We supply blue mains jumpers that link rack power distribution units (PDUs) to servers and switches. Knocks and tugs are dropping loads, so we need a three-core power cord that locks at both ends: a C20 plug and a C19 connector.

1. Volume is 200,000 cords a year, at a factory cost of no more than 4.50 euros each.
2. It carries 16 A at 250 V AC under IEC 60320. Equipment pins may reach 70 °C.
3. Overall length is at least 1 m.
4. The connector fits any standard C20 inlet: cavity 29 x 21 mm and 20 mm deep; pins 6 x 2 mm, line and neutral 13 mm apart, earth 8 mm off their row and 3 mm longer. These inlets have no catch and can't be altered.
5. The plug fits our PDU outlet: the same pin pattern in a boss 28 x 20 mm and 20 mm long, with room round it for a shroud up to 32.5 x 25.5 mm. The outer wall on the line and neutral side has a central notch, 4 mm wide, 6 mm long and 1 mm deep. Its locking edge lies 1 mm inside the outlet's face.
6. Each end locks when pushed home, and holds a steady 80 N pull on the cord.
7. With the cord slack, each lock releases by hand, without tools, at 20 N or less. The connector then pulls off with 50 N or less.
8. Neighbouring cords are close: each end stays within 36 x 31 mm, and within 90 mm of its mating face.
9. It works indoors, in a dry rear aisle.
10. The cord is blue. The connector's release is marked in a contrasting colour.
11. The maker is a cord-set moulder with its own press shop. Its moulds take at most two side slides, and it has no soldering line.

**Design reasoning**

Positions are measured from each end's mating face, z toward the cord, with earth on the +y side.

**What the two sockets allow**

1. **Two different locks.** The PDU offers a notch; the equipment inlet offers only pins. The plug therefore gets a latch, and the connector must grip a pin. I design both for 100 N, a quarter above the brief.

2. **Friction alone loses.** Three pins with two contact leaves each would need 80 / (6 x 0.2) = 67 N on every leaf at a friction of 0.2. Unplugging would then always take 80 N or more, against a limit of 50 N.

3. **Grip the earth pin.** A metal lock on a live pin would itself be live. On the earth pin it is earthed, and only has to be kept away from line and neutral.

**A plate that bites harder when pulled**

4. **The lock plate** is 1 mm hardened 420 stainless steel with a 2.1 mm window for the 2 mm pin. A spring tilts it 14°, which narrows the window to 2.1 cos 14° - 1 sin 14° = 1.8 mm. The entering pin pushes it toward square; on a pull it tilts back and bites at about 5°.

5. **The fulcrum is 8 mm from the pin.** The biting edges lie 1.19 mm apart along the pin, so the plate holds itself from a friction of 1.19 / (2 x 8) = 0.074. At 4 mm it would need 0.15, and a greased pin may give only about 0.1. At 100 N the two 3.1 mm webs beside the window see at most 100 x 8 / (6.2 x 1² / 6) = 770 MPa, which is why the plate is hardened.

6. **The load bypasses the slider and collar.** The plate's neck bears on a bridge in the contact carrier, between two guides round the live pins. Pierced lugs take the pull on into the inner mould, body and cord. About 0.8 mm of PBT parts the neck from each live pin's slot.

7. **Release is a straight pull.** A red slider inside the nose has a bar in front of the plate's free edge. Its tabs stand in the windows of a blue collar. Drawing the collar back 3 mm squares the plate. Two like springs return plate and slider. Each has a rate of 70,000 x 0.4⁴ / (8 x 2.6³ x 12) = 1.1 N/mm, so the slider's spring rises from 3.2 to 6.4 N. With the plate's share, the collar takes about 4 to 7 N.

**A latch moulded into the shroud**

8. **One piece, no added spring.** A separate steel latch would add a part and an operation 200,000 times a year. A U-shaped slit, 1.1 mm wide, instead frees a tongue 5 mm wide and 21.5 mm long in the shroud, which is PA6-GF30.

9. **The root is toward the mouth.** A pull then pushes the tooth toward the root and curls the tongue outward, into the notch. Rooted at the cord end, the same pull would curl it out of the notch.

10. **Tooth and pad.** The tooth is 0.9 mm high and 3.5 mm wide, with a ramp in front and a square back at z = 18.8. The thumb pad starts at z = 20, outside the outlet. Sinking the tooth moves the pad about 1.8 mm; with a stiffness of 6,000 MPa, that takes 3 x 6,000 x 1.14 x 1.8 / 19³ = 5 N.

**Sixteen amps from blade to contact**

11. **Cord.** I buy H05VV-F 3G1.5, rated 16 A. It loses about 2 x 1 m x 0.0133 Ω/m x 16² = 7 W. Cores of 2.5 mm² would lose 4 W, but need two thirds more copper; cost decides for 1.5 mm².

12. **Blades** are nickel-plated brass, 6 x 2 mm. Line and neutral end 5.5 mm inside the shroud's mouth and earth 2.5 mm inside, so earth leads by 3 mm.

13. **Contacts** are tinned phosphor bronze, 0.6 mm thick. Two leaves close to 1.3 mm and press on the pin with an estimated 12 N each. Three pins then withdraw at 6 x 12 x 0.2 to 0.5 = 14 to 36 N.

14. **Crimps only.** All six terminals are crimped in a press, since there is no soldering line.

**Keeping melt away from contacts and lock**

15. **Moulded ends, not screwed shells.** Two screws an end would mean 800,000 screws a year. PVC shot round the terminations also fuses to the PVC jacket: over the plug's 27 mm of moulded jacket, 100 N is only 100 / (π x 8 x 27) = 0.15 MPa.

16. **Two shots an end.** An inner mould fixes the crimps and cores, and a body forms grip and tail. Slots split the thick inner moulds into halves of about 6 to 7 mm. PVC doesn't fuse to the hard plastics, so pierced lugs key these in.

17. **The lock goes in last.** The contact chambers are closed by a rear cap and by a 0.03 mm press fit round the contacts' shanks. Springs, plate, slider, nose and collar follow after both shots, so they need no seal against melt.

**How each family is made**

- Shroud, nose, carrier, cap, slider and collar: injection moulded, with 0.6° draft on their main drawn faces. None needs more than two side slides. Nose, carrier and cap are PBT-GF30; slider and collar are unfilled PA6. All are V-0 grades.
- Inner moulds and bodies: PVC, insert moulded, with 1° draft on most flat faces. The bodies part through the cord's axis.
- Blades: cold formed from 4 mm wire, whose 12.6 mm² nearly matches the 12 mm² blade, so little metal is wasted; then tumbled and plated.
- Contacts: progressive die, with 1.2 mm bend radii, twice the strip's thickness.
- Lock plate: stamped and hardened, but not tumbled, because its window edges must stay sharp.
- Springs: coiled from stainless wire.
- Bought: the cord.

**Order of assembly**

1. Cut and strip the cord; crimp on blades and contacts.
2. Press the blades into the shroud up to their flanges. Shoot the plug's inner mould, then its body.
3. Push the contacts into the carrier from behind and drive the rear cap in sideways. Shoot the connector's inner mould, then its body.
4. With the connector's face up, drop in both springs, slip the plate's neck under the bridge and lay the slider on.
5. Snap the nose over the carrier's barbs, then the collar over the red tabs. The collar stops the nose from spreading off the barbs.
6. Test polarity, earth continuity, insulation and both locks.

**Check against the brief**

1. Cost: not costed, so the 4.50 euros aren't shown; materials, machine time and assembly must be priced before release. The one-piece latch, 1.5 mm² cores, wire-formed blades and screwless ends serve it.
2. 16 A, 250 V, IEC 60320 and 70 °C pins: to be tested, above all the heating of contacts and crimps.
3. Length: met, 1.1 m overall against at least 1 m.
4. Inlet fit: met in size. The nose is 28 x 20 mm where the inserted length ends, and slightly smaller in front, in a cavity of 29 x 21 mm; its slots are 6.5 x 2.5 mm for the 6 x 2 mm pins.
5. Outlet fit: met at nominal size, to be tested on moulded parts. The inserted shroud is at most 32.4 x 25.4 mm, apart from the tooth in its notch, which leaves only about 0.05 mm a side. If the mould can't hold that, the shroud must be drawn smaller.
6. Holding 80 N: to be tested at both ends. At 100 N the tongue sees 15 MPa of compression and up to 74 MPa of bending, but only while the outlet's wall props it: free, it would buckle at about π² x 6,000 x 1.14 / (4 x 12.8²) = 103 N, and sooner under a steady pull. That is the plug's weak spot. The propped tongue has yet to be worked out with the long-term stiffness and strength of PA6-GF30; if it falls short, it must be wider, for which the 5 N release leaves room.
7. Release: 5 N and 4 to 7 N by calculation, and 14 to 36 N to withdraw the connector; to be tested.
8. Size: met, against 36 x 31 mm and 90 mm. The plug is 32.4 x 27.6 mm over its pad and 72 mm long; the connector is 32.3 x 24.3 mm over its collar and 78 mm long.
9. Dry aisle: met; the mating faces have no seal.
10. Colours: met, blue with red release tabs.
11. Maker's limits: met, with at most two side slides a mould and no solder.

Trade-offs, two of them still open:

- Open: a heavily greased earth pin leaves little friction in hand. It needs a pull test, and if the plate slips, the fulcrum must move farther from the pin.
- The collar returns forward whether or not the plate has bitten, so the user must tug to be sure.
- With 80 N still on the cord, release needs about 80 x 8 / 12 = 53 N more, so the user eases the cord first.
- Open: the pressed tongue passes the outlet's boss with only about 0.1 mm to spare. The tolerances must be summed, and the tooth made lower if they use that up.
- The plug locks only in a notched outlet.

design.py (build123d, millimetres) builds the pieces and their assembly, and ends with product, the parts list, where each made piece names the folder of its shop programs. Its other words: bodies: what moves as one, the first standing still; joins: how the copies of a body hold; joints: a tree, each at 0 in the pose drawn; stops: copies that meet at the end of a range; followers: pushed along until they touch; springs: their two ends; order: each copy with the way it comes from, and how far; show: about six seconds of the product at work; set: formed after fitting; limbs: a latch, tab or flap that bends as part of its piece; yearly: how many are made in a year; spec: the ratings, loads, sizes and flows of such a product; tools: tool points with their payload.

FILE: design.py
"""Locking C19 to C20 power cord, 16 A 250 V.

Each end is built in a frame of its own: the mating face at z = 0, z along the axis toward the cord, x across the
wide face, earth toward +y. An outline is (width, height, corner radius); a row is z and an outline.
"""
from functools import cache
from math import asin, cos, degrees, radians, tan

from build123d import *


DRAFT, SOFT_DRAFT = 0.6, 1  # on the hard mouldings, and on the PVC ones
PLAY, SEAT_PLAY, GRIP = 0.2, 0.1, 0.03  # a side: between mouldings that slide, that only fit, and of interference where melt is kept out

# IEC 60320 C19/C20: pins 6 x 2, line and neutral 13 apart, earth 8 off their row and 3 longer
PIN_W, PIN_T, PIN_PITCH, EARTH_OFFSET, EARTH_LEAD = 6, 2, 13, 8, 3
POLES = [(-PIN_PITCH / 2, -EARTH_OFFSET / 2), (PIN_PITCH / 2, -EARTH_OFFSET / 2), (0, EARTH_OFFSET / 2)]

# Shroud: IEC 60320 C20 cavity, 29 x 21
CAVITY, CAVITY_DEPTH = (29, 21, 3), 20
SHROUD, SHROUD_L, RIM_EDGE = (32.4, 25.4, 4.5), 22, 0.3
LUG_W, LUG_T, LUG_L, LUG_Y = 21, 1.5, 5.5, 9.2  # lugs that key the body
LUG_WINDOW, LUG_WINDOW_X, LUG_WINDOW_Z = 2.6, 7.6, 24.4

# Latch: a tongue in the wall beside the blade pair. About 5 N on the pad sink the tooth flush, clear of the outlet's boss
LATCH_W, LATCH_ROOT, LATCH_END, SLIT, SLIT_R, LATCH_SWING = 5, 6, 27.5, 1.1, 0.5, 5
PANEL_W, PANEL_FROM, PANEL_RAMP, PANEL_TO, PANEL_Y = 10.4, 3.5, 2, 30.5, SHROUD[1] / 2
TOOTH_W, TOOTH_FROM, TOOTH_TOP, TOOTH_TO, TOOTH_H = 3.5, 14, 18.4, 18.8, 0.9
PAD_FROM, PAD_TOP, PAD_TO, PAD_H, PAD_R = CAVITY_DEPTH, 23.5, 27, 2.2, 1  # the pad stays outside the outlet, and proud when pressed
ROOM, ROOM_END, TONGUE_Y, BOX_Y = (8, 2.5, 0.4), 28.8, 11.2, 7.7  # the closed room that the tongue bends into

# Blades: solid, with a tapered tip
BLADE_L, BLADE, BLADE_CORNER, TIP_L, TIP_T = 14.5, (PIN_W, PIN_T, 0.3), 1.5, 1, 1.4
FLANGE_D, FLANGE_L, TUBE_END = 4, 1.2, 8  # the flange seats on the shroud's floor
TUBE_D, TUBE_BORE, TUBE_DEPTH, TUBE_CRIMPED = 3.2, 1.8, 5, 3  # the crimp barrel for 1.5 mm2

# Nose: IEC 60320 C19, 28 x 20 over the length that enters the inlet
NOSE, NOSE_FREE, NOSE_L, EDGE = (28, 20, 4), 20.5, 37, 0.6
SLOT, LEAD_IN = (PIN_W + 0.5, PIN_T + 0.5, 0.2), 0.3
BORE, FACE_T = (25, 17, 2.5), 1.6

# Release slider, and the collar that moves with it
SLIDER_H, TAB_FROM, TAB_TO, TAB_X, TAB_RAMP = 6, 23, 32.5, 15.9, 3
COLLAR_L, COLLAR_WALL = 15, 1.8
ARM_X, ARM_T, ARM_END, TAB_INSIDE, TAB_LIP = 11.1, 1.2, 25.5, 12.9, 1.2
BAR_H, BAR_T, BAR_Y = 2, 1.5, BORE[1] / 2 - PLAY
TRAVEL, CATCH = 3, 0.8  # the slider's stroke, and how deep the collar catches behind the tabs
TRACK_H = SLIDER_H + 2 * PLAY

# Lock plate: it bites a 2 mm pin at 5 degrees, 8 from its fulcrum, and so locks itself from a friction of 0.075
PLATE_W, PLATE_L, PLATE_T, NECK_W, NECK_L, HEEL_L = 12.8, 12.2, 1, 4.1, 3.5, 1.5
PLATE_WINDOW, LEVER = (PIN_W + 0.6, PIN_T + 0.1, 0.3), 8
PIVOT_Y, PIVOT_Z = EARTH_OFFSET / 2 - LEVER, FACE_T + BAR_T - BAR_Y * tan(radians(DRAFT)) + TRAVEL
REST_TILT = degrees(asin(TRAVEL / PLATE_L))  # empty; released, it stands square

# Two like springs, one on the plate's neck and one on the slider
SPRING_D, SPRING_WIRE, SPRING_COILS, SPRING_FREE, SPRING_L, SPRING_LEVER = 3, 0.4, 12, 13, 10, 3
NECK_Z = PIVOT_Z + PLATE_T / cos(radians(REST_TILT)) - (SPRING_LEVER - SPRING_D / 2) * tan(radians(REST_TILT))
SPRINGS = [Vector(0.3, PIVOT_Y + SPRING_LEVER, NECK_Z), Vector(-8.4, SLIDER_H / 2, FACE_T + BAR_T)]

# Socket contacts: the leaves close to 1.3, and press on a 2 mm pin with about 12 N each
STRIP_T, LEAF_W, FOLD_GAP, BEND_R, BASE_L, BEND_RELIEF = 0.6, PIN_W, 3.2, 1.2, 7.2, 0.8
LEAF_L, LEAF_ANGLE, FLARE_L, FLARE_ANGLE = 5.3, 9.8, 1.3, 30
FOLD_BACK, SHANK_END, CRIMP_FROM, BARREL_END, WING, BARREL_CRIMPED = 23.4, 28.3, 31, 34.5, 1.5, 2.8
SHANK = (-4.6, 5)  # from side to side: it carries the current of both leaves, and fills a groove behind its chamber
CROWN_Z, LEAN = 9.7, 2  # each leans about its crown, so that the shank seals on a wall and the fold springs clear of it
BARREL_AT = Vector(LEAF_W / 2, BEND_R - FOLD_GAP / 2)
CRIMP_AT = BARREL_AT + (STRIP_T / 2, 0)

# Contact carrier, and the rear cap that shuts its chambers
CARRIER_FRONT, CAP_FRONT, CAP_BACK = 7.6, FOLD_BACK + SEAT_PLAY, 26
CAP_X, CAP_Y = 11.7, EARTH_OFFSET / 2 + FOLD_GAP / 2 + (CAP_FRONT - CROWN_Z) * tan(radians(LEAN))
CHAMBER, FOLD_ROOM = (7.1, 5.3, 0.3), (3.9, 5.3, 1.8)
GUIDE, POST, POST_AT = (8.5, 6.6, 0.5), (3, 2, 0.5), (8.1, 6.8)
CORE_OUTS = [((4.8, 9.7), -0.4, (8.8, 22)), ((-9.7, -6.3), -0.4, (14.5, 22)), ((-0.3, 1.7), -4.2, (8.8, 21))]  # x, floor's y, z
BARB_W, BARB_H, BARB_LAND = 8, 0.5, 0.5
KEY_W, KEY_WINDOW, KEY_XS, KEY_Z = 19, (2.8, 3.5), (-6.6, -2.2, 2.2, 6.6), 32  # pierced lugs that key the inner mould

# Inner moulds round the terminations
PLUG_INNER = [(SHROUD_L, 23, 13.2, 1.2), (32, 23, 13.2, 1.2), (39, 14.5, 11.5, 3), (44, 13, 11, 3), (49, 14.5, 13, 3), (51.5, 9, 9, 4)]
SPIGOT = (25.3, 17.3, 2.6)  # the connector's inner mould fills the back of the nose
CONNECTOR_INNER = [(NOSE_L, *SPIGOT), (40.5, 19, 13, 3), (45, 14, 11.5, 3), (51.5, 17, 14, 3), (54, 9, 9, 4)]
PLUG_WEB, CONNECTOR_WEB = (2, 13.5), (3.2, 9.8)  # slots between the earth and the pair: thickness, length
SPRUE_D, SCAR_H = 3, 0.12
PLUG_SPRUE = Plane((PLUG_INNER[0][1] / 2, -EARTH_OFFSET / 2, 29), z_dir=(1, 0, 0))

# Bodies: waisted grips and slotted tails
HEAD_END, HEAD_CORNER, PLUG_END, CONNECTOR_END = 37.5, 12, 72, 78
PLUG_GRIP = [(33, 22, 17.5, 3), (37, 22, 16.5, 3), (41, 22, 16, 3), (45, 22, 17, 3), (48.5, 22.5, 19.5, 3),
             (51, 22.3, 20.5, 3), (52.8, 20.5, 19, 3), (54, 17, 16, 3), (55, 12, 12, 3)]
CONNECTOR_GRIP = [(NOSE_L, 28.3, 20.3, 4), (38.5, 28.2, 19.8, 4), (41, 26.7, 18.6, 4), (44, 25, 18, 4), (48, 25, 19, 4),
                  (51, 25.5, 21.3, 4), (53.5, 25.3, 22, 4), (55.3, 23.3, 20.5, 4), (56.5, 18.5, 17, 4), (57.5, 12, 12, 4)]
TAIL_D, TAIL_TIP_D, TAIL_SLOTS, TAIL_PITCH, TAIL_SLOT_W, SPINE = 16, 12, 3, 3.8, (1, 2), 3

# Cord H05VV-F 3G1.5: 1.1 m overall in this coil
CORD_D = 8
CORE_D, CONDUCTOR_D, CORE_LAY, JACKET_FROM = 2.7, 1.4, 1.8, 45  # the strands as crimped solid
PLUG = Pos(-29.5, -70.5, 33) * Rot(Z=38.5) * Rot(X=-103) * Rot(Z=-78)
CONNECTOR = Pos(26.5, -54.5, 25.5) * Rot(Z=-43) * Rot(X=-99) * Rot(Z=129)
COIL = [(-82, 12, 10), (-87, 55, 5), (-65, 103, 4), (0, 126, 4), (65, 107, 4), (91, 62, 4), (90, 16, 4), (71, -23, 4), (28, -56, 4),
        (-18, -58, 5), (-52, -50, 7), (-80, -20, 9), (-91, 35, 16), (-62, 84, 21), (0, 108, 19), (62, 87, 20), (87, 56, 21), (93, 26, 19)]

BLADE_SEATS = [Pos(*pole, SHROUD_L) for pole in POLES]
CHAMBER_SEATS = [Pos(pole) * Rot(Z=turn) for pole, turn in zip(POLES, (0, 0, 180))]  # the shanks lie at the rear cap's edges
CONTACT_SEATS = [seat * Pos(Z=CROWN_Z) * Rot(X=LEAN) * Pos(Z=-CROWN_Z) for seat in CHAMBER_SEATS]
PLUG_CRIMPS = [Plane(seat * Pos(Z=TUBE_END)) for seat in BLADE_SEATS], TUBE_DEPTH
CONNECTOR_CRIMPS = [Plane(seat * Pos(CRIMP_AT) * Pos(Z=BARREL_END)) for seat in CONTACT_SEATS], BARREL_END - CRIMP_FROM
FROM_Y, FROM_Z, TO_Z = (Align.CENTER, Align.MIN), (Align.CENTER, Align.CENTER, Align.MIN), (Align.CENTER, Align.CENTER, Align.MAX)


def grown(outline, by):
    """The outline, offset all round."""
    return outline[0] + 2 * by, outline[1] + 2 * by, outline[2] + by


def drafted(outline, at, narrow, wide):
    """A prism that widens with draft from z = narrow to z = wide, and has this outline at z = at."""
    with BuildPart() as prism:
        for z in (narrow, wide):
            with BuildSketch(Plane.XY.offset(z)):
                RectangleRounded(*grown(outline, tan(radians(DRAFT)) * (z - at if wide > narrow else at - z)))
        loft(ruled=True)
    return prism.part


def lofted(rows, ruled=False, across=False):
    """A body through rows, drafted for a mould that opens along y or, across, along x."""
    with BuildPart() as body:
        for z, w, h, r in rows:
            w, h = (h, w) if across else (w, h)
            top = w / 2 - h / 2 * tan(radians(SOFT_DRAFT))
            with BuildSketch(Plane.XY.offset(z) * Rot(Z=90 * across)) as row:
                Polygon((w / 2, 0), (top, h / 2), (-top, h / 2), (-w / 2, 0), (-top, -h / 2), (top, -h / 2), align=None)
                fillet([v for v in row.vertices() if abs(v.Y) > 1], r)
        loft(ruled=ruled)
    return body.part


# ---- C20 plug

def shroud_inside():
    """The cavity, and the room under the latch."""
    with BuildPart() as inside:
        add(drafted(CAVITY, CAVITY_DEPTH, CAVITY_DEPTH, 0))
        with Locations((0, ROOM[1] / 2 - TONGUE_Y)):
            add(drafted(ROOM, CAVITY_DEPTH, ROOM_END, 0))
    return inside.part


@cache
def shroud_outside(pierced=True):
    with BuildPart() as outside:
        add(drafted(SHROUD, SHROUD_L, 0, SHROUD_L))
        chamfer(outside.faces().sort_by(Axis.Z)[0].edges(), RIM_EDGE)
        with BuildSketch(Plane.XY.offset(SHROUD_L)):  # lugs
            with GridLocations(0, 2 * LUG_Y, 1, 2):
                Rectangle(LUG_W, LUG_T)
        extrude(amount=LUG_L, taper=DRAFT)
        if pierced:
            with Locations((0, 0, LUG_WINDOW_Z)), GridLocations(2 * LUG_WINDOW_X, 0, 2, 1):
                Box(LUG_WINDOW, SHROUD[1], LUG_WINDOW, mode=Mode.SUBTRACT)
        with BuildSketch(Plane.YZ):  # the latch's panel ramps up to the shroud's full height
            Polygon((RIM_EDGE - PANEL_Y, PANEL_FROM), (RIM_EDGE - PANEL_Y, PANEL_TO), (-PANEL_Y, PANEL_TO),
                    (-PANEL_Y, PANEL_FROM + PANEL_RAMP), align=None)
        extrude(amount=PANEL_W / 2, both=True)
        with Locations((0, -(PANEL_Y + BOX_Y) / 2)):  # and runs on as a box that keeps the melt out
            add(drafted((PANEL_W, PANEL_Y - BOX_Y, 0.1), SHROUD_L, PANEL_TO, SHROUD_L))
    return outside.part


def thumb_pad():
    """A ramp up to a crest whose sides are rounded."""
    with BuildPart() as pad:
        with BuildSketch(Plane.YZ) as side:
            Polygon((-PANEL_Y, PAD_FROM), (PLAY - PANEL_Y, LATCH_END), (-PANEL_Y - PAD_H, PAD_TO), (-PANEL_Y - PAD_H, PAD_TOP), align=None)
            fillet(side.vertices().group_by(Axis.X)[0], PAD_R)
        extrude(amount=LATCH_W, both=True)
        with BuildSketch():
            RectangleRounded(LATCH_W, 2 * (PANEL_Y + PAD_H), PAD_R)
        extrude(amount=PANEL_TO, mode=Mode.INTERSECT)
    return pad.part


@cache
def make_shroud():
    with BuildPart() as shroud:
        add(shroud_outside())
        add(shroud_inside(), mode=Mode.SUBTRACT)
        with BuildSketch(Plane.XZ.offset(TONGUE_Y - PLAY)) as slits:  # slits round the tongue
            with Locations((0, LATCH_ROOT)):
                Rectangle(LATCH_W + 2 * SLIT, LATCH_END + SLIT - LATCH_ROOT, align=FROM_Y)
                Rectangle(LATCH_W, LATCH_END - LATCH_ROOT, align=FROM_Y, mode=Mode.SUBTRACT)
            fillet(slits.vertices().group_by(Axis.Y)[0], SLIT_R)
        extrude(amount=PANEL_Y, mode=Mode.SUBTRACT)
        with BuildSketch(Plane.YZ):  # tooth: a ramp toward the mouth, square behind
            Polygon((-PANEL_Y, TOOTH_FROM), (-PANEL_Y, TOOTH_TO), (-PANEL_Y - TOOTH_H, TOOTH_TO), (-PANEL_Y - TOOTH_H, TOOTH_TOP), align=None)
        extrude(amount=TOOTH_W / 2, both=True)
        add(thumb_pad())
        with BuildSketch():  # the blades are pressed through the floor
            with Locations(*POLES):
                RectangleRounded(*grown(BLADE, -GRIP))
        extrude(amount=SHROUD_L, mode=Mode.SUBTRACT)
    return shroud.part


@cache
def make_blade(length=BLADE_L, crimped=True):
    """Along z, with the seat of its flange on z = 0."""
    tip = CAVITY_DEPTH - SHROUD_L - length
    with BuildPart() as blade:
        with BuildSketch(Plane.XZ) as side:
            Rectangle(PIN_W, -tip, align=(Align.CENTER, Align.MAX))
            fillet(side.vertices().group_by(Axis.Y)[0], BLADE_CORNER)
        extrude(amount=PIN_T / 2, both=True)
        fillet(blade.edges().filter_by(Axis.Z), BLADE[2])
        with BuildSketch(Plane.YZ):  # taper
            Polygon((TIP_T / 2, tip), (PIN_T / 2, tip), (PIN_T / 2, tip + TIP_L), align=None)
            mirror(about=Plane.YZ)
        extrude(amount=PIN_W, both=True, mode=Mode.SUBTRACT)
        Cylinder(FLANGE_D / 2, FLANGE_L, align=FROM_Z)
        Cylinder(TUBE_D / 2, TUBE_END - TUBE_DEPTH, align=FROM_Z)
        with BuildSketch(Plane.XY.offset(TUBE_END)):  # barrel; the crimp's indents are drawn as an even squeeze
            Circle((TUBE_CRIMPED if crimped else TUBE_D) / 2)
            Circle((CONDUCTOR_D if crimped else TUBE_BORE) / 2, mode=Mode.SUBTRACT)
        extrude(amount=-TUBE_DEPTH)
    return blade.part


def make_earth_blade():
    return make_blade(BLADE_L + EARTH_LEAD)


# ---- C19 connector

def nose_prism(by=0, start=0, end=NOSE_L):
    """The nose's outside from start to end, offset all round."""
    return drafted(grown(NOSE, by), NOSE_FREE, start, end)


def nose_bore(play=0, start=FACE_T, end=NOSE_L):
    return drafted(grown(BORE, -play), 0, start, end)


@cache
def nose_outside():
    with BuildPart() as outside:
        add(nose_prism())
        fillet(outside.faces().sort_by(Axis.Z)[0].edges(), EDGE)
    return outside.part


def make_nose():
    """A cover that snaps over carrier and lock after the last shot; the collar then keeps it from opening."""
    with BuildPart() as nose:
        add(nose_outside())
        add(nose_bore(), mode=Mode.SUBTRACT)
        with Locations(*POLES):
            add(drafted(SLOT, LEAD_IN, LEAD_IN, FACE_T), mode=Mode.SUBTRACT)
        with BuildSketch():  # the slots' lead-ins
            with Locations(*POLES):
                RectangleRounded(*grown(SLOT, LEAD_IN))
        extrude(amount=LEAD_IN, taper=45, mode=Mode.SUBTRACT)
        add(drafted((2 * NOSE[0], TRACK_H, PLAY), TAB_FROM, TAB_FROM - PLAY, NOSE_L), mode=Mode.SUBTRACT)  # slots for the tabs
        with Locations((0, 0, (CAP_FRONT + CAP_BACK) / 2)):  # windows for the carrier's barbs
            Box(BARB_W + 2 * PLAY, 2 * NOSE[1], CAP_BACK - CAP_FRONT + PLAY, mode=Mode.SUBTRACT)
    return nose.part


def tracks():
    """The rebates in which the slider's arms run."""
    end = ARM_END + TRAVEL + PLAY
    with BuildPart() as rebates:
        with Locations((0, BORE[1] / 2 - PLAY)), GridLocations(2 * (ARM_X - PLAY) + TRACK_H, 0, 2, 1):
            add(drafted((TRACK_H, BORE[1], PLAY), end, end, CARRIER_FRONT))
    return rebates.part


def carrier_block(start=CARRIER_FRONT):
    return nose_bore(SEAT_PLAY, start, CAP_BACK) - tracks()


def carrier_chambers():
    """Each pin's slot, the room of the leaves, and the wider room of the fold, whose end stops the contact."""
    with BuildPart() as chambers:
        with Locations(*CHAMBER_SEATS):
            add(drafted(grown(SLOT, SEAT_PLAY), FACE_T, FACE_T, CAP_FRONT))
            with Locations((0, (EARTH_OFFSET + CHAMBER[1]) / 2 - CAP_Y - STRIP_T)):
                add(drafted(CHAMBER, CAP_FRONT, CARRIER_FRONT, CAP_FRONT))
                with Locations((LEAF_W / 2, 0)):
                    add(drafted(FOLD_ROOM, CAP_FRONT, FOLD_BACK - BASE_L - PLAY, CAP_FRONT))
        with Locations(*CONTACT_SEATS), Locations((sum(SHANK) / 2, -FOLD_GAP / 2, FOLD_BACK - PLAY)):  # the shanks are pressed into these grooves
            Box(SHANK[1] - SHANK[0] - 2 * GRIP, 2 * STRIP_T, CAP_BACK - FOLD_BACK + 2 * PLAY, align=FROM_Z)
    return chambers.part


def cap_seat(grip=0):
    """A taper between the carrier's wide walls, open toward -x."""
    with BuildPart() as seat:
        with BuildSketch(Plane.XY.offset(CAP_FRONT)):
            with Locations((CAP_X + grip, 0)):
                Rectangle(2 * BORE[0], 2 * (CAP_Y + grip), align=(Align.MAX, Align.CENTER))
        extrude(amount=CAP_BACK - CAP_FRONT, taper=-LEAN)
    return seat.part


def lugs():
    """They run back from the wide walls, and the shanks lie on them."""
    with BuildPart() as pair:
        with BuildSketch(Plane.XY.offset(CAP_FRONT)):
            Rectangle(KEY_W, NOSE[1])
        extrude(amount=NOSE_L - CAP_FRONT, taper=DRAFT)
        with BuildSketch(Plane.XY.offset(CAP_FRONT)):
            Rectangle(NOSE[0], 2 * (CAP_Y + STRIP_T - GRIP))
        extrude(amount=NOSE_L, taper=-LEAN, mode=Mode.SUBTRACT)
        add(spigot(), mode=Mode.INTERSECT)
    return pair.part


def carrier_core_outs():
    """Pockets in the wide faces."""
    return [Solid.make_box(x1 - x0, BORE[1], z1 - z0, Plane((x0, y if y > PIVOT_Y else y - BORE[1], z0))) for (x0, x1), y, (z0, z1) in CORE_OUTS]


@cache
def make_carrier():
    """Contacts go in from behind and the lock from the front; no opening joins a live chamber to the lock's room."""
    wall = BORE[1] / 2 + CAP_BACK * tan(radians(DRAFT))
    with BuildPart() as carrier:
        add(carrier_block())
        add(cap_seat(), mode=Mode.SUBTRACT)
        with Locations(*POLES[:2]):  # guides that insulate the live pins, and seat the nose
            add(drafted(GUIDE, CARRIER_FRONT, FACE_T, CARRIER_FRONT))
        with Locations((0, PIVOT_Y - HEEL_L)):  # the bridge between them is the lock plate's fulcrum
            add(drafted((PIN_PITCH - SLOT[0], 2 * HEEL_L, PLAY), PIVOT_Z, FACE_T, PIVOT_Z))
        with Locations((0, POST_AT[1])), GridLocations(2 * POST_AT[0], 0, 2, 1):  # posts guide the plate and stop the slider
            add(drafted(POST, CARRIER_FRONT, PIVOT_Z, CARRIER_FRONT))
        with BuildSketch(Plane.YZ):  # barbs
            Polygon((wall - BARB_H, CAP_FRONT), (wall + BARB_H, CAP_BACK - BARB_LAND), (wall + BARB_H, CAP_BACK), (wall - BARB_H, CAP_BACK), align=None)
            mirror(about=Plane.YZ)
        extrude(amount=BARB_W / 2, both=True)
        add(lugs())
        with Locations(*[(x, 0, KEY_Z) for x in KEY_XS]):
            Box(KEY_WINDOW[0], NOSE[1], KEY_WINDOW[1], mode=Mode.SUBTRACT)
        for spring in SPRINGS:  # blind pockets
            with BuildSketch(Plane(spring).offset(SPRING_L)):
                Circle(SPRING_D / 2 + SEAT_PLAY)
            extrude(amount=CARRIER_FRONT - spring.Z - SPRING_L, taper=-DRAFT, mode=Mode.SUBTRACT)
        add([carrier_chambers(), *carrier_core_outs()], mode=Mode.SUBTRACT)
    return carrier.part


def make_rear_cap():
    """Driven in sideways behind the contacts' folds, it locks them in. It lies on the carrier's end, and the melt presses it tighter."""
    with BuildPart() as cap:
        add(carrier_block(CAP_FRONT))
        add(cap_seat(GRIP), mode=Mode.INTERSECT)
    return cap.part

@cache
def make_contact(crimped=True):
    """A strip folded to a U, with a leaf on each side, a flat shank, and an open barrel with two wings."""
    mid, radius, side = (FOLD_GAP + STRIP_T) / 2, BEND_R + STRIP_T / 2, LEAF_W / 2
    barrel_from, open_to = CAP_BACK + BEND_RELIEF, CRIMP_FROM if crimped else BARREL_END
    with BuildPart() as contact:
        with BuildSketch(Plane.XY.offset(FOLD_BACK)):  # fold
            with BuildLine():
                FilletPolyline((-side, -mid), (side + radius, -mid), (side + radius, mid), (-side, mid), radius=radius)
            trace(line_width=STRIP_T)
        extrude(amount=BASE_L, dir=(0, 0, -1))
        with BuildSketch(Plane.YZ):  # leaves
            with BuildLine():
                root = Line((mid, FOLD_BACK), (mid, FOLD_BACK - BASE_L - BEND_RELIEF))
                knee = JernArc(root @ 1, root % 1, radius, -LEAF_ANGLE)
                leaf = PolarLine(knee @ 1, LEAF_L, direction=knee % 1)
                crown = JernArc(leaf @ 1, leaf % 1, radius, FLARE_ANGLE)
                PolarLine(crown @ 1, FLARE_L, direction=crown % 1)
            trace(line_width=STRIP_T)
            mirror(about=Plane.YZ)
        extrude(amount=side, both=True)
        with BuildSketch(Plane.XZ.offset(mid)):  # shank
            Polygon((side, FOLD_BACK), (side, CRIMP_FROM), (side - WING, CRIMP_FROM), (SHANK[0], SHANK_END), (SHANK[0], FOLD_BACK), align=None)
            with Locations((SHANK[0], FOLD_BACK + BEND_RELIEF)):
                Rectangle(SHANK[1] - SHANK[0], CAP_BACK - FOLD_BACK - BEND_RELIEF, align=Align.MIN)
        extrude(amount=STRIP_T / 2, both=True)
        with BuildSketch(Plane(BARREL_AT).offset(barrel_from)):  # barrel
            with BuildLine():
                Line((-WING, -radius), (0, -radius))
                CenterArc((0, 0), radius, -90, 180)
                Line((0, radius), (-WING, radius))
            trace(line_width=STRIP_T)
        extrude(amount=open_to - barrel_from, dir=(0, 0, 1))
        if crimped:  # the wings, rolled into the strands, are drawn as a ring
            with BuildSketch(Plane(CRIMP_AT).offset(CRIMP_FROM)):
                Circle(BARREL_CRIMPED / 2)
                Circle(CONDUCTOR_D / 2, mode=Mode.SUBTRACT)
            extrude(amount=BARREL_END - CRIMP_FROM)
    return contact.part


def make_lock_plate():
    """Flat, with its fulcrum on the x axis. Tilted, two edges of its window bite the earth pin, and a pull tilts it further."""
    with BuildPart() as plate:
        with BuildSketch() as outline:
            with Locations((0, NECK_L)):
                Rectangle(PLATE_W, PLATE_L - NECK_L, align=FROM_Y)
            with Locations((0, -HEEL_L)):
                Rectangle(NECK_W, HEEL_L + NECK_L, align=FROM_Y)
            fillet(outline.vertices(), PLATE_T / 2)
            with Locations((0, LEVER)):
                RectangleRounded(*PLATE_WINDOW, mode=Mode.SUBTRACT)
        extrude(amount=PLATE_T)
    return plate.part


def make_spring():
    with BuildPart() as spring:
        Cylinder(SPRING_D / 2, SPRING_L, align=FROM_Z)
        Hole(SPRING_D / 2 - SPRING_WIRE)
    return spring.part


def slider_gate():
    """The opening under the slider's bar, for the earth pin and the lock plate."""
    with BuildPart() as gate:
        with BuildSketch(Plane.ZX.offset(BAR_Y - BAR_H)):
            Rectangle(2 * CARRIER_FRONT, PLATE_W + 2 * PLAY)
        extrude(amount=BAR_H - BAR_Y, taper=-DRAFT)
    return gate.part


def make_slider():
    """A yoke: its bar lies before the lock plate's free edge, and its tabs stand in the collar's windows."""
    arm, lip = ARM_X + ARM_T, TAB_X - CATCH - PLAY
    with BuildPart() as slider:
        with BuildSketch(Plane.XZ):  # bar
            with Locations((0, FACE_T)):
                Rectangle(2 * arm, BAR_T, align=FROM_Y)
        extrude(amount=-BAR_Y, taper=DRAFT)
        add(slider_gate(), mode=Mode.SUBTRACT)
        add(nose_bore(PLAY, 0), mode=Mode.INTERSECT)
        with BuildSketch(Plane.XZ):  # arms
            with Locations((0, FACE_T)), GridLocations(ARM_X + arm, 0, 2, 1):
                Rectangle(ARM_T, ARM_END - FACE_T, align=FROM_Y)
        extrude(amount=-SLIDER_H, taper=DRAFT)
        with BuildSketch(Plane.XZ):  # the tabs' roots
            with Locations((0, TAB_FROM)), GridLocations(arm + TAB_INSIDE, 0, 2, 1):
                Rectangle(ARM_T, ARM_END - TAB_FROM, align=FROM_Y)
        extrude(amount=-SLIDER_H / 2)
        with BuildSketch(Plane.XZ):  # tabs, with a lip under the collar
            Polygon((TAB_INSIDE, TAB_FROM), (TAB_X - CATCH, TAB_FROM), (TAB_X, TAB_FROM + TAB_RAMP), (TAB_X, TAB_TO),
                    (lip, TAB_TO), (lip, TAB_TO + TAB_LIP), (TAB_INSIDE, TAB_TO + TAB_LIP), align=None)
            mirror(about=Plane.YZ)  # the second tab
        extrude(amount=SLIDER_H / 2, both=True)
    return slider.part


def collar_inside():
    with BuildPart() as inside:
        add(nose_prism(PLAY, NOSE_FREE, NOSE_FREE + COLLAR_L))
        with Locations((0, 0, TAB_TO)):  # channels that lead the tabs to the windows
            Box(2 * (TAB_X - CATCH), TRACK_H, NOSE_FREE + COLLAR_L - TAB_TO, align=FROM_Z)
    return inside.part


def make_collar():
    with BuildPart() as collar:
        add(nose_prism(PLAY + COLLAR_WALL, NOSE_FREE, NOSE_FREE + COLLAR_L))
        fillet(collar.edges().filter_by(Plane.XY), EDGE)
        add(collar_inside(), mode=Mode.SUBTRACT)
        with Locations((0, 0, (TAB_FROM + TAB_TO) / 2)):  # windows
            Box(2 * NOSE[0], TRACK_H, TAB_TO - TAB_FROM + PLAY, mode=Mode.SUBTRACT)
    return collar.part


# ---- The cord, and the mouldings over its ends

def cores(crimps, stripped):
    """Line, neutral and earth fan out of the jacket's end, each with its bare conductor in a crimp."""
    with BuildPart() as fan:
        for crimp, lay in zip(crimps, (210, 330, 90)):
            with BuildLine():
                in_jacket = Vector(CORE_LAY, 0, JACKET_FROM + 0.5).rotate(Axis.Z, lay)
                Spline(crimp.origin, in_jacket, tangents=[crimp.z_dir, (0, 0, 1)], tangent_scalars=(1, 1))
            with BuildSketch(crimp):
                Circle(CORE_D / 2)
            sweep()
            with Locations(crimp):
                Cylinder(CONDUCTOR_D / 2, stripped, align=TO_Z)
    return fan.part


def jacket():
    """The straight end of the jacket that lies in a mould."""
    return Solid.make_cylinder(CORD_D / 2, CONNECTOR_END, Plane.XY.offset(JACKET_FROM))


def make_cord():
    with BuildPart() as cord:
        with BuildLine():
            first = Line(*[(PLUG * Pos(Z=z)).position for z in (JACKET_FROM, PLUG_END)])
            last = Line(*[(CONNECTOR * Pos(Z=z)).position for z in (CONNECTOR_END, JACKET_FROM)])
            Spline(first @ 1, *COIL, last @ 0, tangents=[first % 1, last % 0], tangent_scalars=(1, 1))
        with BuildSketch(Plane(PLUG).offset(JACKET_FROM)):
            Circle(CORD_D / 2)
        sweep()
        add([PLUG * cores(*PLUG_CRIMPS), CONNECTOR * cores(*CONNECTOR_CRIMPS)])
    return cord.part


def web(start, thickness, length):
    """A slot from side to side, which parts the earth's termination from the pair's."""
    with BuildPart() as slot:
        with BuildSketch(Plane.YZ):
            with Locations((0, start)):
                SlotOverall(2 * length, thickness, rotation=90)
        extrude(amount=NOSE[0] / 2, both=True, taper=-SOFT_DRAFT)
    return slot.part


@cache
def plug_inner_outside():
    return lofted(PLUG_INNER, ruled=True, across=True) - web(SHROUD_L, *PLUG_WEB)


def plug_blades():
    return [seat * blade for seat, blade in zip(BLADE_SEATS, (make_blade(), make_blade(), make_earth_blade()))]


def make_plug_inner_mould():
    with BuildPart() as inner:
        add(plug_inner_outside())
        add([*plug_blades(), cores(*PLUG_CRIMPS), jacket()], mode=Mode.SUBTRACT)
    return inner.part


def spigot():
    with BuildPart() as prism:
        with BuildSketch(Plane.XY.offset(CAP_BACK)):
            RectangleRounded(*SPIGOT)
        extrude(amount=NOSE_L - CAP_BACK)
    return prism.part


@cache
def connector_inner_outside():
    with BuildPart() as outside:
        add([spigot(), lofted(CONNECTOR_INNER, ruled=True, across=True)])
        add([web(CAP_BACK, *CONNECTOR_WEB), tracks()], mode=Mode.SUBTRACT)
    return outside.part


def make_connector_inner_mould():
    with BuildPart() as inner:
        add(connector_inner_outside())
        add([make_carrier(), *[seat * make_contact() for seat in CONTACT_SEATS], cores(*CONNECTOR_CRIMPS), jacket()], mode=Mode.SUBTRACT)
    return inner.part


def scar(sprue):
    """What trimming leaves of an inner mould's sprue; the body closes over it."""
    return Solid.make_cylinder(SPRUE_D / 2, 2 * SCAR_H, sprue.offset(-SCAR_H))


def tail(start, end):
    """The strain relief: a cone with rings of four slots."""
    with BuildPart() as slots:
        with BuildSketch(Plane.XZ):
            with Locations(*[(0, end - TAIL_PITCH * (k + 1)) for k in range(TAIL_SLOTS)]):
                Polygon((CORD_D / 2, -TAIL_SLOT_W[0] / 2), (TAIL_D / 2, -TAIL_SLOT_W[1] / 2),
                        (TAIL_D / 2, TAIL_SLOT_W[1] / 2), (CORD_D / 2, TAIL_SLOT_W[0] / 2), align=None)
        revolve(axis=Axis.Z)
        with PolarLocations(0, 2, angular_range=180):
            Box(SPINE, 2 * TAIL_D, 2 * end, mode=Mode.SUBTRACT)
    with BuildPart() as cone:
        with BuildSketch(Plane.XZ):
            Polygon((0, start), (TAIL_D / 2, start), (TAIL_TIP_D / 2, end - EDGE), (CORD_D / 2, end), (0, end), align=None)
        revolve(axis=Axis.Z)
        add(slots.part, mode=Mode.SUBTRACT)
    return cone.part


def plug_body_outside():
    with BuildPart() as head:  # the round shoulders behind the shroud, built flat
        with BuildSketch() as plan:
            Rectangle(SHROUD[0], HEAD_END, align=FROM_Y)
            fillet(plan.vertices().group_by(Axis.Y)[-1], HEAD_CORNER)
        extrude(amount=SHROUD[1] / 2, taper=SOFT_DRAFT)
        fillet(head.faces().sort_by(Axis.Z)[-1].edges().sort_by(Axis.Y)[1:], SHROUD[2])
        split(bisect_by=Plane.ZX.offset(SHROUD_L))
        mirror(about=Plane.XY)
    with BuildPart() as outside:
        add(head.part, rotation=(90, 0, 0))
        add(lofted(PLUG_GRIP))
        add(tail(PLUG_GRIP[-3][0], PLUG_END))
    return outside.part


def make_plug_body():
    with BuildPart() as body:
        add(plug_body_outside())
        add([shroud_outside(), plug_inner_outside(), scar(PLUG_SPRUE), jacket()], mode=Mode.SUBTRACT)
    return body.part


def connector_body_outside():
    with BuildPart() as outside:
        add(lofted(CONNECTOR_GRIP))
        add(tail(CONNECTOR_GRIP[-3][0], CONNECTOR_END))
    return outside.part


def make_connector_body():
    with BuildPart() as body:
        add(connector_body_outside())
        add([connector_inner_outside(), jacket()], mode=Mode.SUBTRACT)
    return body.part


if __name__ == "__main__":
    assembly = Compound(children=[
        Location() * make_cord(),  # Cord-1
        PLUG * make_shroud(),  # Shroud-1
        *[PLUG * seat * make_blade() for seat in BLADE_SEATS[:2]],  # Blade
        PLUG * BLADE_SEATS[2] * make_earth_blade(),  # Earth blade-1
        PLUG * make_plug_inner_mould(),  # Plug inner mould-1
        PLUG * make_plug_body(),  # Plug body-1
        CONNECTOR * make_nose(),  # Nose-1
        CONNECTOR * make_slider(),  # Release slider-1
        CONNECTOR * Pos(0, PIVOT_Y, PIVOT_Z) * Rot(X=-REST_TILT) * make_lock_plate(),  # Lock plate-1
        *[CONNECTOR * Pos(spring) * make_spring() for spring in SPRINGS],  # Return spring
        CONNECTOR * make_carrier(),  # Contact carrier-1
        CONNECTOR * make_rear_cap(),  # Rear cap-1
        *[CONNECTOR * seat * make_contact() for seat in CONTACT_SEATS],  # Socket contact
        CONNECTOR * make_connector_inner_mould(),  # Connector inner mould-1
        CONNECTOR * make_connector_body(),  # Connector body-1
        CONNECTOR * make_collar(),  # Collar-1
    ])


def point(end, *at):
    return list((end * Pos(*at)).position)


def way(end, *along):
    return list((end * Pos(*along)).position - end.position)


BLUE = "#1260b4 plastic"
BLADES = ["Blade-1", "Blade-2", "Earth blade-1"]  # neutral, line, earth
CONTACTS = ["Socket contact-1", "Socket contact-2", "Socket contact-3"]  # line, neutral, earth
PLUG_BACK, PLUG_OUT = way(PLUG, 0, 0, 1), way(PLUG, 0, 0, -1)
BACK, OUT = way(CONNECTOR, 0, 0, 1), way(CONNECTOR, 0, 0, -1)

product = {
    "name": "Locking C19 to C20 power cord",
    "yearly": 200000,
    "pieces": {
        "Cord": {"bought": "three-core mains cord H05VV-F 3G1.5, 16 A 250 V", "material": "PVC", "finish": BLUE, "grams": 110},
        "Shroud": {"folder": "shroud", "material": "PA6-GF30 V0", "finish": BLUE},
        "Blade": {"folder": "blade", "material": "brass C260", "finish": "nickel", "set": True},
        "Earth blade": {"folder": "earth_blade", "material": "brass C260", "finish": "nickel", "set": True},
        "Plug inner mould": {"folder": "plug_inner_mould", "material": "PVC", "finish": "white plastic"},
        "Plug body": {"folder": "plug_body", "material": "PVC", "finish": BLUE},
        "Nose": {"folder": "nose", "material": "PBT-GF30 V0", "finish": BLUE},
        "Release slider": {"folder": "release_slider", "material": "PA6 V0", "finish": "#9c1018 plastic"},
        "Lock plate": {"folder": "lock_plate", "material": "stainless steel 420", "finish": "stainless steel"},
        "Return spring": {"folder": "return_spring", "material": "stainless steel 304", "finish": "stainless steel"},
        "Contact carrier": {"folder": "contact_carrier", "material": "PBT-GF30 V0", "finish": "black plastic"},
        "Rear cap": {"folder": "rear_cap", "material": "PBT-GF30 V0", "finish": "black plastic"},
        "Socket contact": {"folder": "socket_contact", "material": "phosphor bronze", "finish": "tin", "set": True},
        "Connector inner mould": {"folder": "connector_inner_mould", "material": "PVC", "finish": "white plastic"},
        "Connector body": {"folder": "connector_body", "material": "PVC", "finish": BLUE},
        "Collar": {"folder": "collar", "material": "PA6 V0", "finish": BLUE},
    },
    "bodies": {"frame": ["Cord-1"], "slider": ["Release slider-1", "Collar-1"], "plate": ["Lock plate-1"]},
    "joins": [
        *[[terminal, "Cord-1", "crimp"] for terminal in BLADES + CONTACTS],
        *[[blade, "Shroud-1", "press"] for blade in BLADES],  # up to the flange, which the inner mould then backs
        # PVC fuses only to PVC; shroud, carrier, cap and terminals are held by their shape
        *[["Plug inner mould-1", copy, "overmould"] for copy in [*BLADES, "Cord-1"]],
        *[["Plug body-1", copy, "overmould"] for copy in ["Shroud-1", "Plug inner mould-1", "Cord-1"]],
        *[["Connector inner mould-1", copy, "overmould"] for copy in [*CONTACTS, "Contact carrier-1", "Rear cap-1", "Cord-1"]],
        *[["Connector body-1", copy, "overmould"] for copy in ["Connector inner mould-1", "Cord-1"]],
        ["Nose-1", "Contact carrier-1", "snap"],
        ["Collar-1", "Release slider-1", "snap"],
    ],
    "joints": [
        {"name": "release", "type": "slide", "on": "frame", "moves": "slider", "at": point(CONNECTOR, 0, 0, TAB_FROM),
         "axis": BACK, "range": [0, TRAVEL]},
        {"name": "lock", "type": "hinge", "on": "frame", "moves": "plate", "at": point(CONNECTOR, 0, PIVOT_Y, PIVOT_Z),
         "axis": way(CONNECTOR, 1, 0, 0), "range": [0, REST_TILT]},
    ],
    "stops": [
        {"joint": "release", "at": 0, "between": ["Release slider-1", "Nose-1"]},
        {"joint": "release", "at": TRAVEL, "between": ["Release slider-1", "Contact carrier-1"]},
    ],
    # Empty, the plate lies on the slider's bar; mated, the inlet's earth pin holds it off
    "followers": [{"joint": "lock", "between": ["Lock plate-1", "Release slider-1"], "toward": -1}],
    "springs": [{"copy": copy, "from": ["frame", point(CONNECTOR, *(at + (0, 0, SPRING_L)))], "to": [body, point(CONNECTOR, *at)]}
                for copy, body, at in zip(("Return spring-1", "Return spring-2"), ("plate", "slider"), SPRINGS)],
    "limbs": [{"name": "latch", "of": "Shroud-1",
               "box": [[-(LATCH_W + SLIT) / 2, -PANEL_Y - 2 * PAD_H, LATCH_ROOT], [(LATCH_W + SLIT) / 2, PLAY - TONGUE_Y, LATCH_END + SLIT / 2]],
               "at": point(PLUG, 0, -(TONGUE_Y + PANEL_Y) / 2, LATCH_ROOT), "axis": way(PLUG, -1, 0, 0), "range": [0, LATCH_SWING]}],
    "order": [
        {"put": ["Cord-1"]},
        {"put": BLADES, "from": PLUG_OUT, "travel": 10},  # each terminal is crimped loose, in a press
        {"put": CONTACTS, "from": OUT, "travel": 10},
        {"put": ["Shroud-1"], "from": PLUG_OUT, "travel": 30},
        {"put": ["Plug inner mould-1"], "from": PLUG_BACK, "travel": 30},
        {"put": ["Plug body-1"], "from": PLUG_BACK, "travel": 30},
        {"put": ["Contact carrier-1"], "from": OUT, "travel": 36},
        {"put": ["Rear cap-1"], "from": way(CONNECTOR, -1, 0, 0), "travel": 28},
        {"put": ["Connector inner mould-1"], "from": BACK, "travel": 30},
        {"put": ["Connector body-1"], "from": BACK, "travel": 30},
        {"put": ["Return spring-1", "Return spring-2"], "from": OUT, "travel": 16},  # no melt meets the lock: it is built last, face up
        {"put": ["Lock plate-1"], "from": way(CONNECTOR * Rot(X=-REST_TILT), 0, 1, 0), "travel": 15},
        {"put": ["Release slider-1"], "from": OUT, "travel": 36},
        {"put": ["Nose-1"], "from": OUT, "travel": 38},
        {"put": ["Collar-1"], "from": OUT, "travel": 38},
    ],
    "show": [
        {"move": {"release": TRAVEL}, "seconds": 1.5}, {"move": {"release": 0}, "seconds": 1},
        {"move": {"latch": LATCH_SWING}, "seconds": 1}, {"move": {"latch": 0}, "seconds": 0.5},
        {"move": {"release": TRAVEL, "latch": LATCH_SWING}, "seconds": 1}, {"move": {"release": 0, "latch": 0}, "seconds": 1},
    ],
    "spec": {
        "volts": 250, "watts": 4000, "ip": 20,  # the power that passes through; the cord itself loses about 7 W
        "mates": [["Nose-1", "C19"], ["Shroud-1", "C20"]],  # the plug is sheet I, with the C20 face; its latch needs a notched outlet
        "swap": {"pull": BACK, "grip": "Collar-1", "release": "release", "tools": False},  # the C19 end; the latch frees the plug
        "amps": {copy: 16 for copy in BLADES[:2] + CONTACTS[:2]},
        "live": {copy: 250 for copy in CONTACTS[:2]},
        "work": [{"drive": "release", "by": "finger", "out": "lock", "travel": REST_TILT}],
        # Each lock's rated pull. The plate takes it mated, from the pin to the carrier's bridge, and none goes into the slider
        "loads": [{"on": "Lock plate-1", "newtons": 100, "way": OUT, "at": point(CONNECTOR, *POLES[2], PIVOT_Z)},
                  {"on": "Shroud-1", "newtons": 100, "way": PLUG_OUT, "at": point(PLUG, 0, -PANEL_Y, TOOTH_TO)}],
    },
}
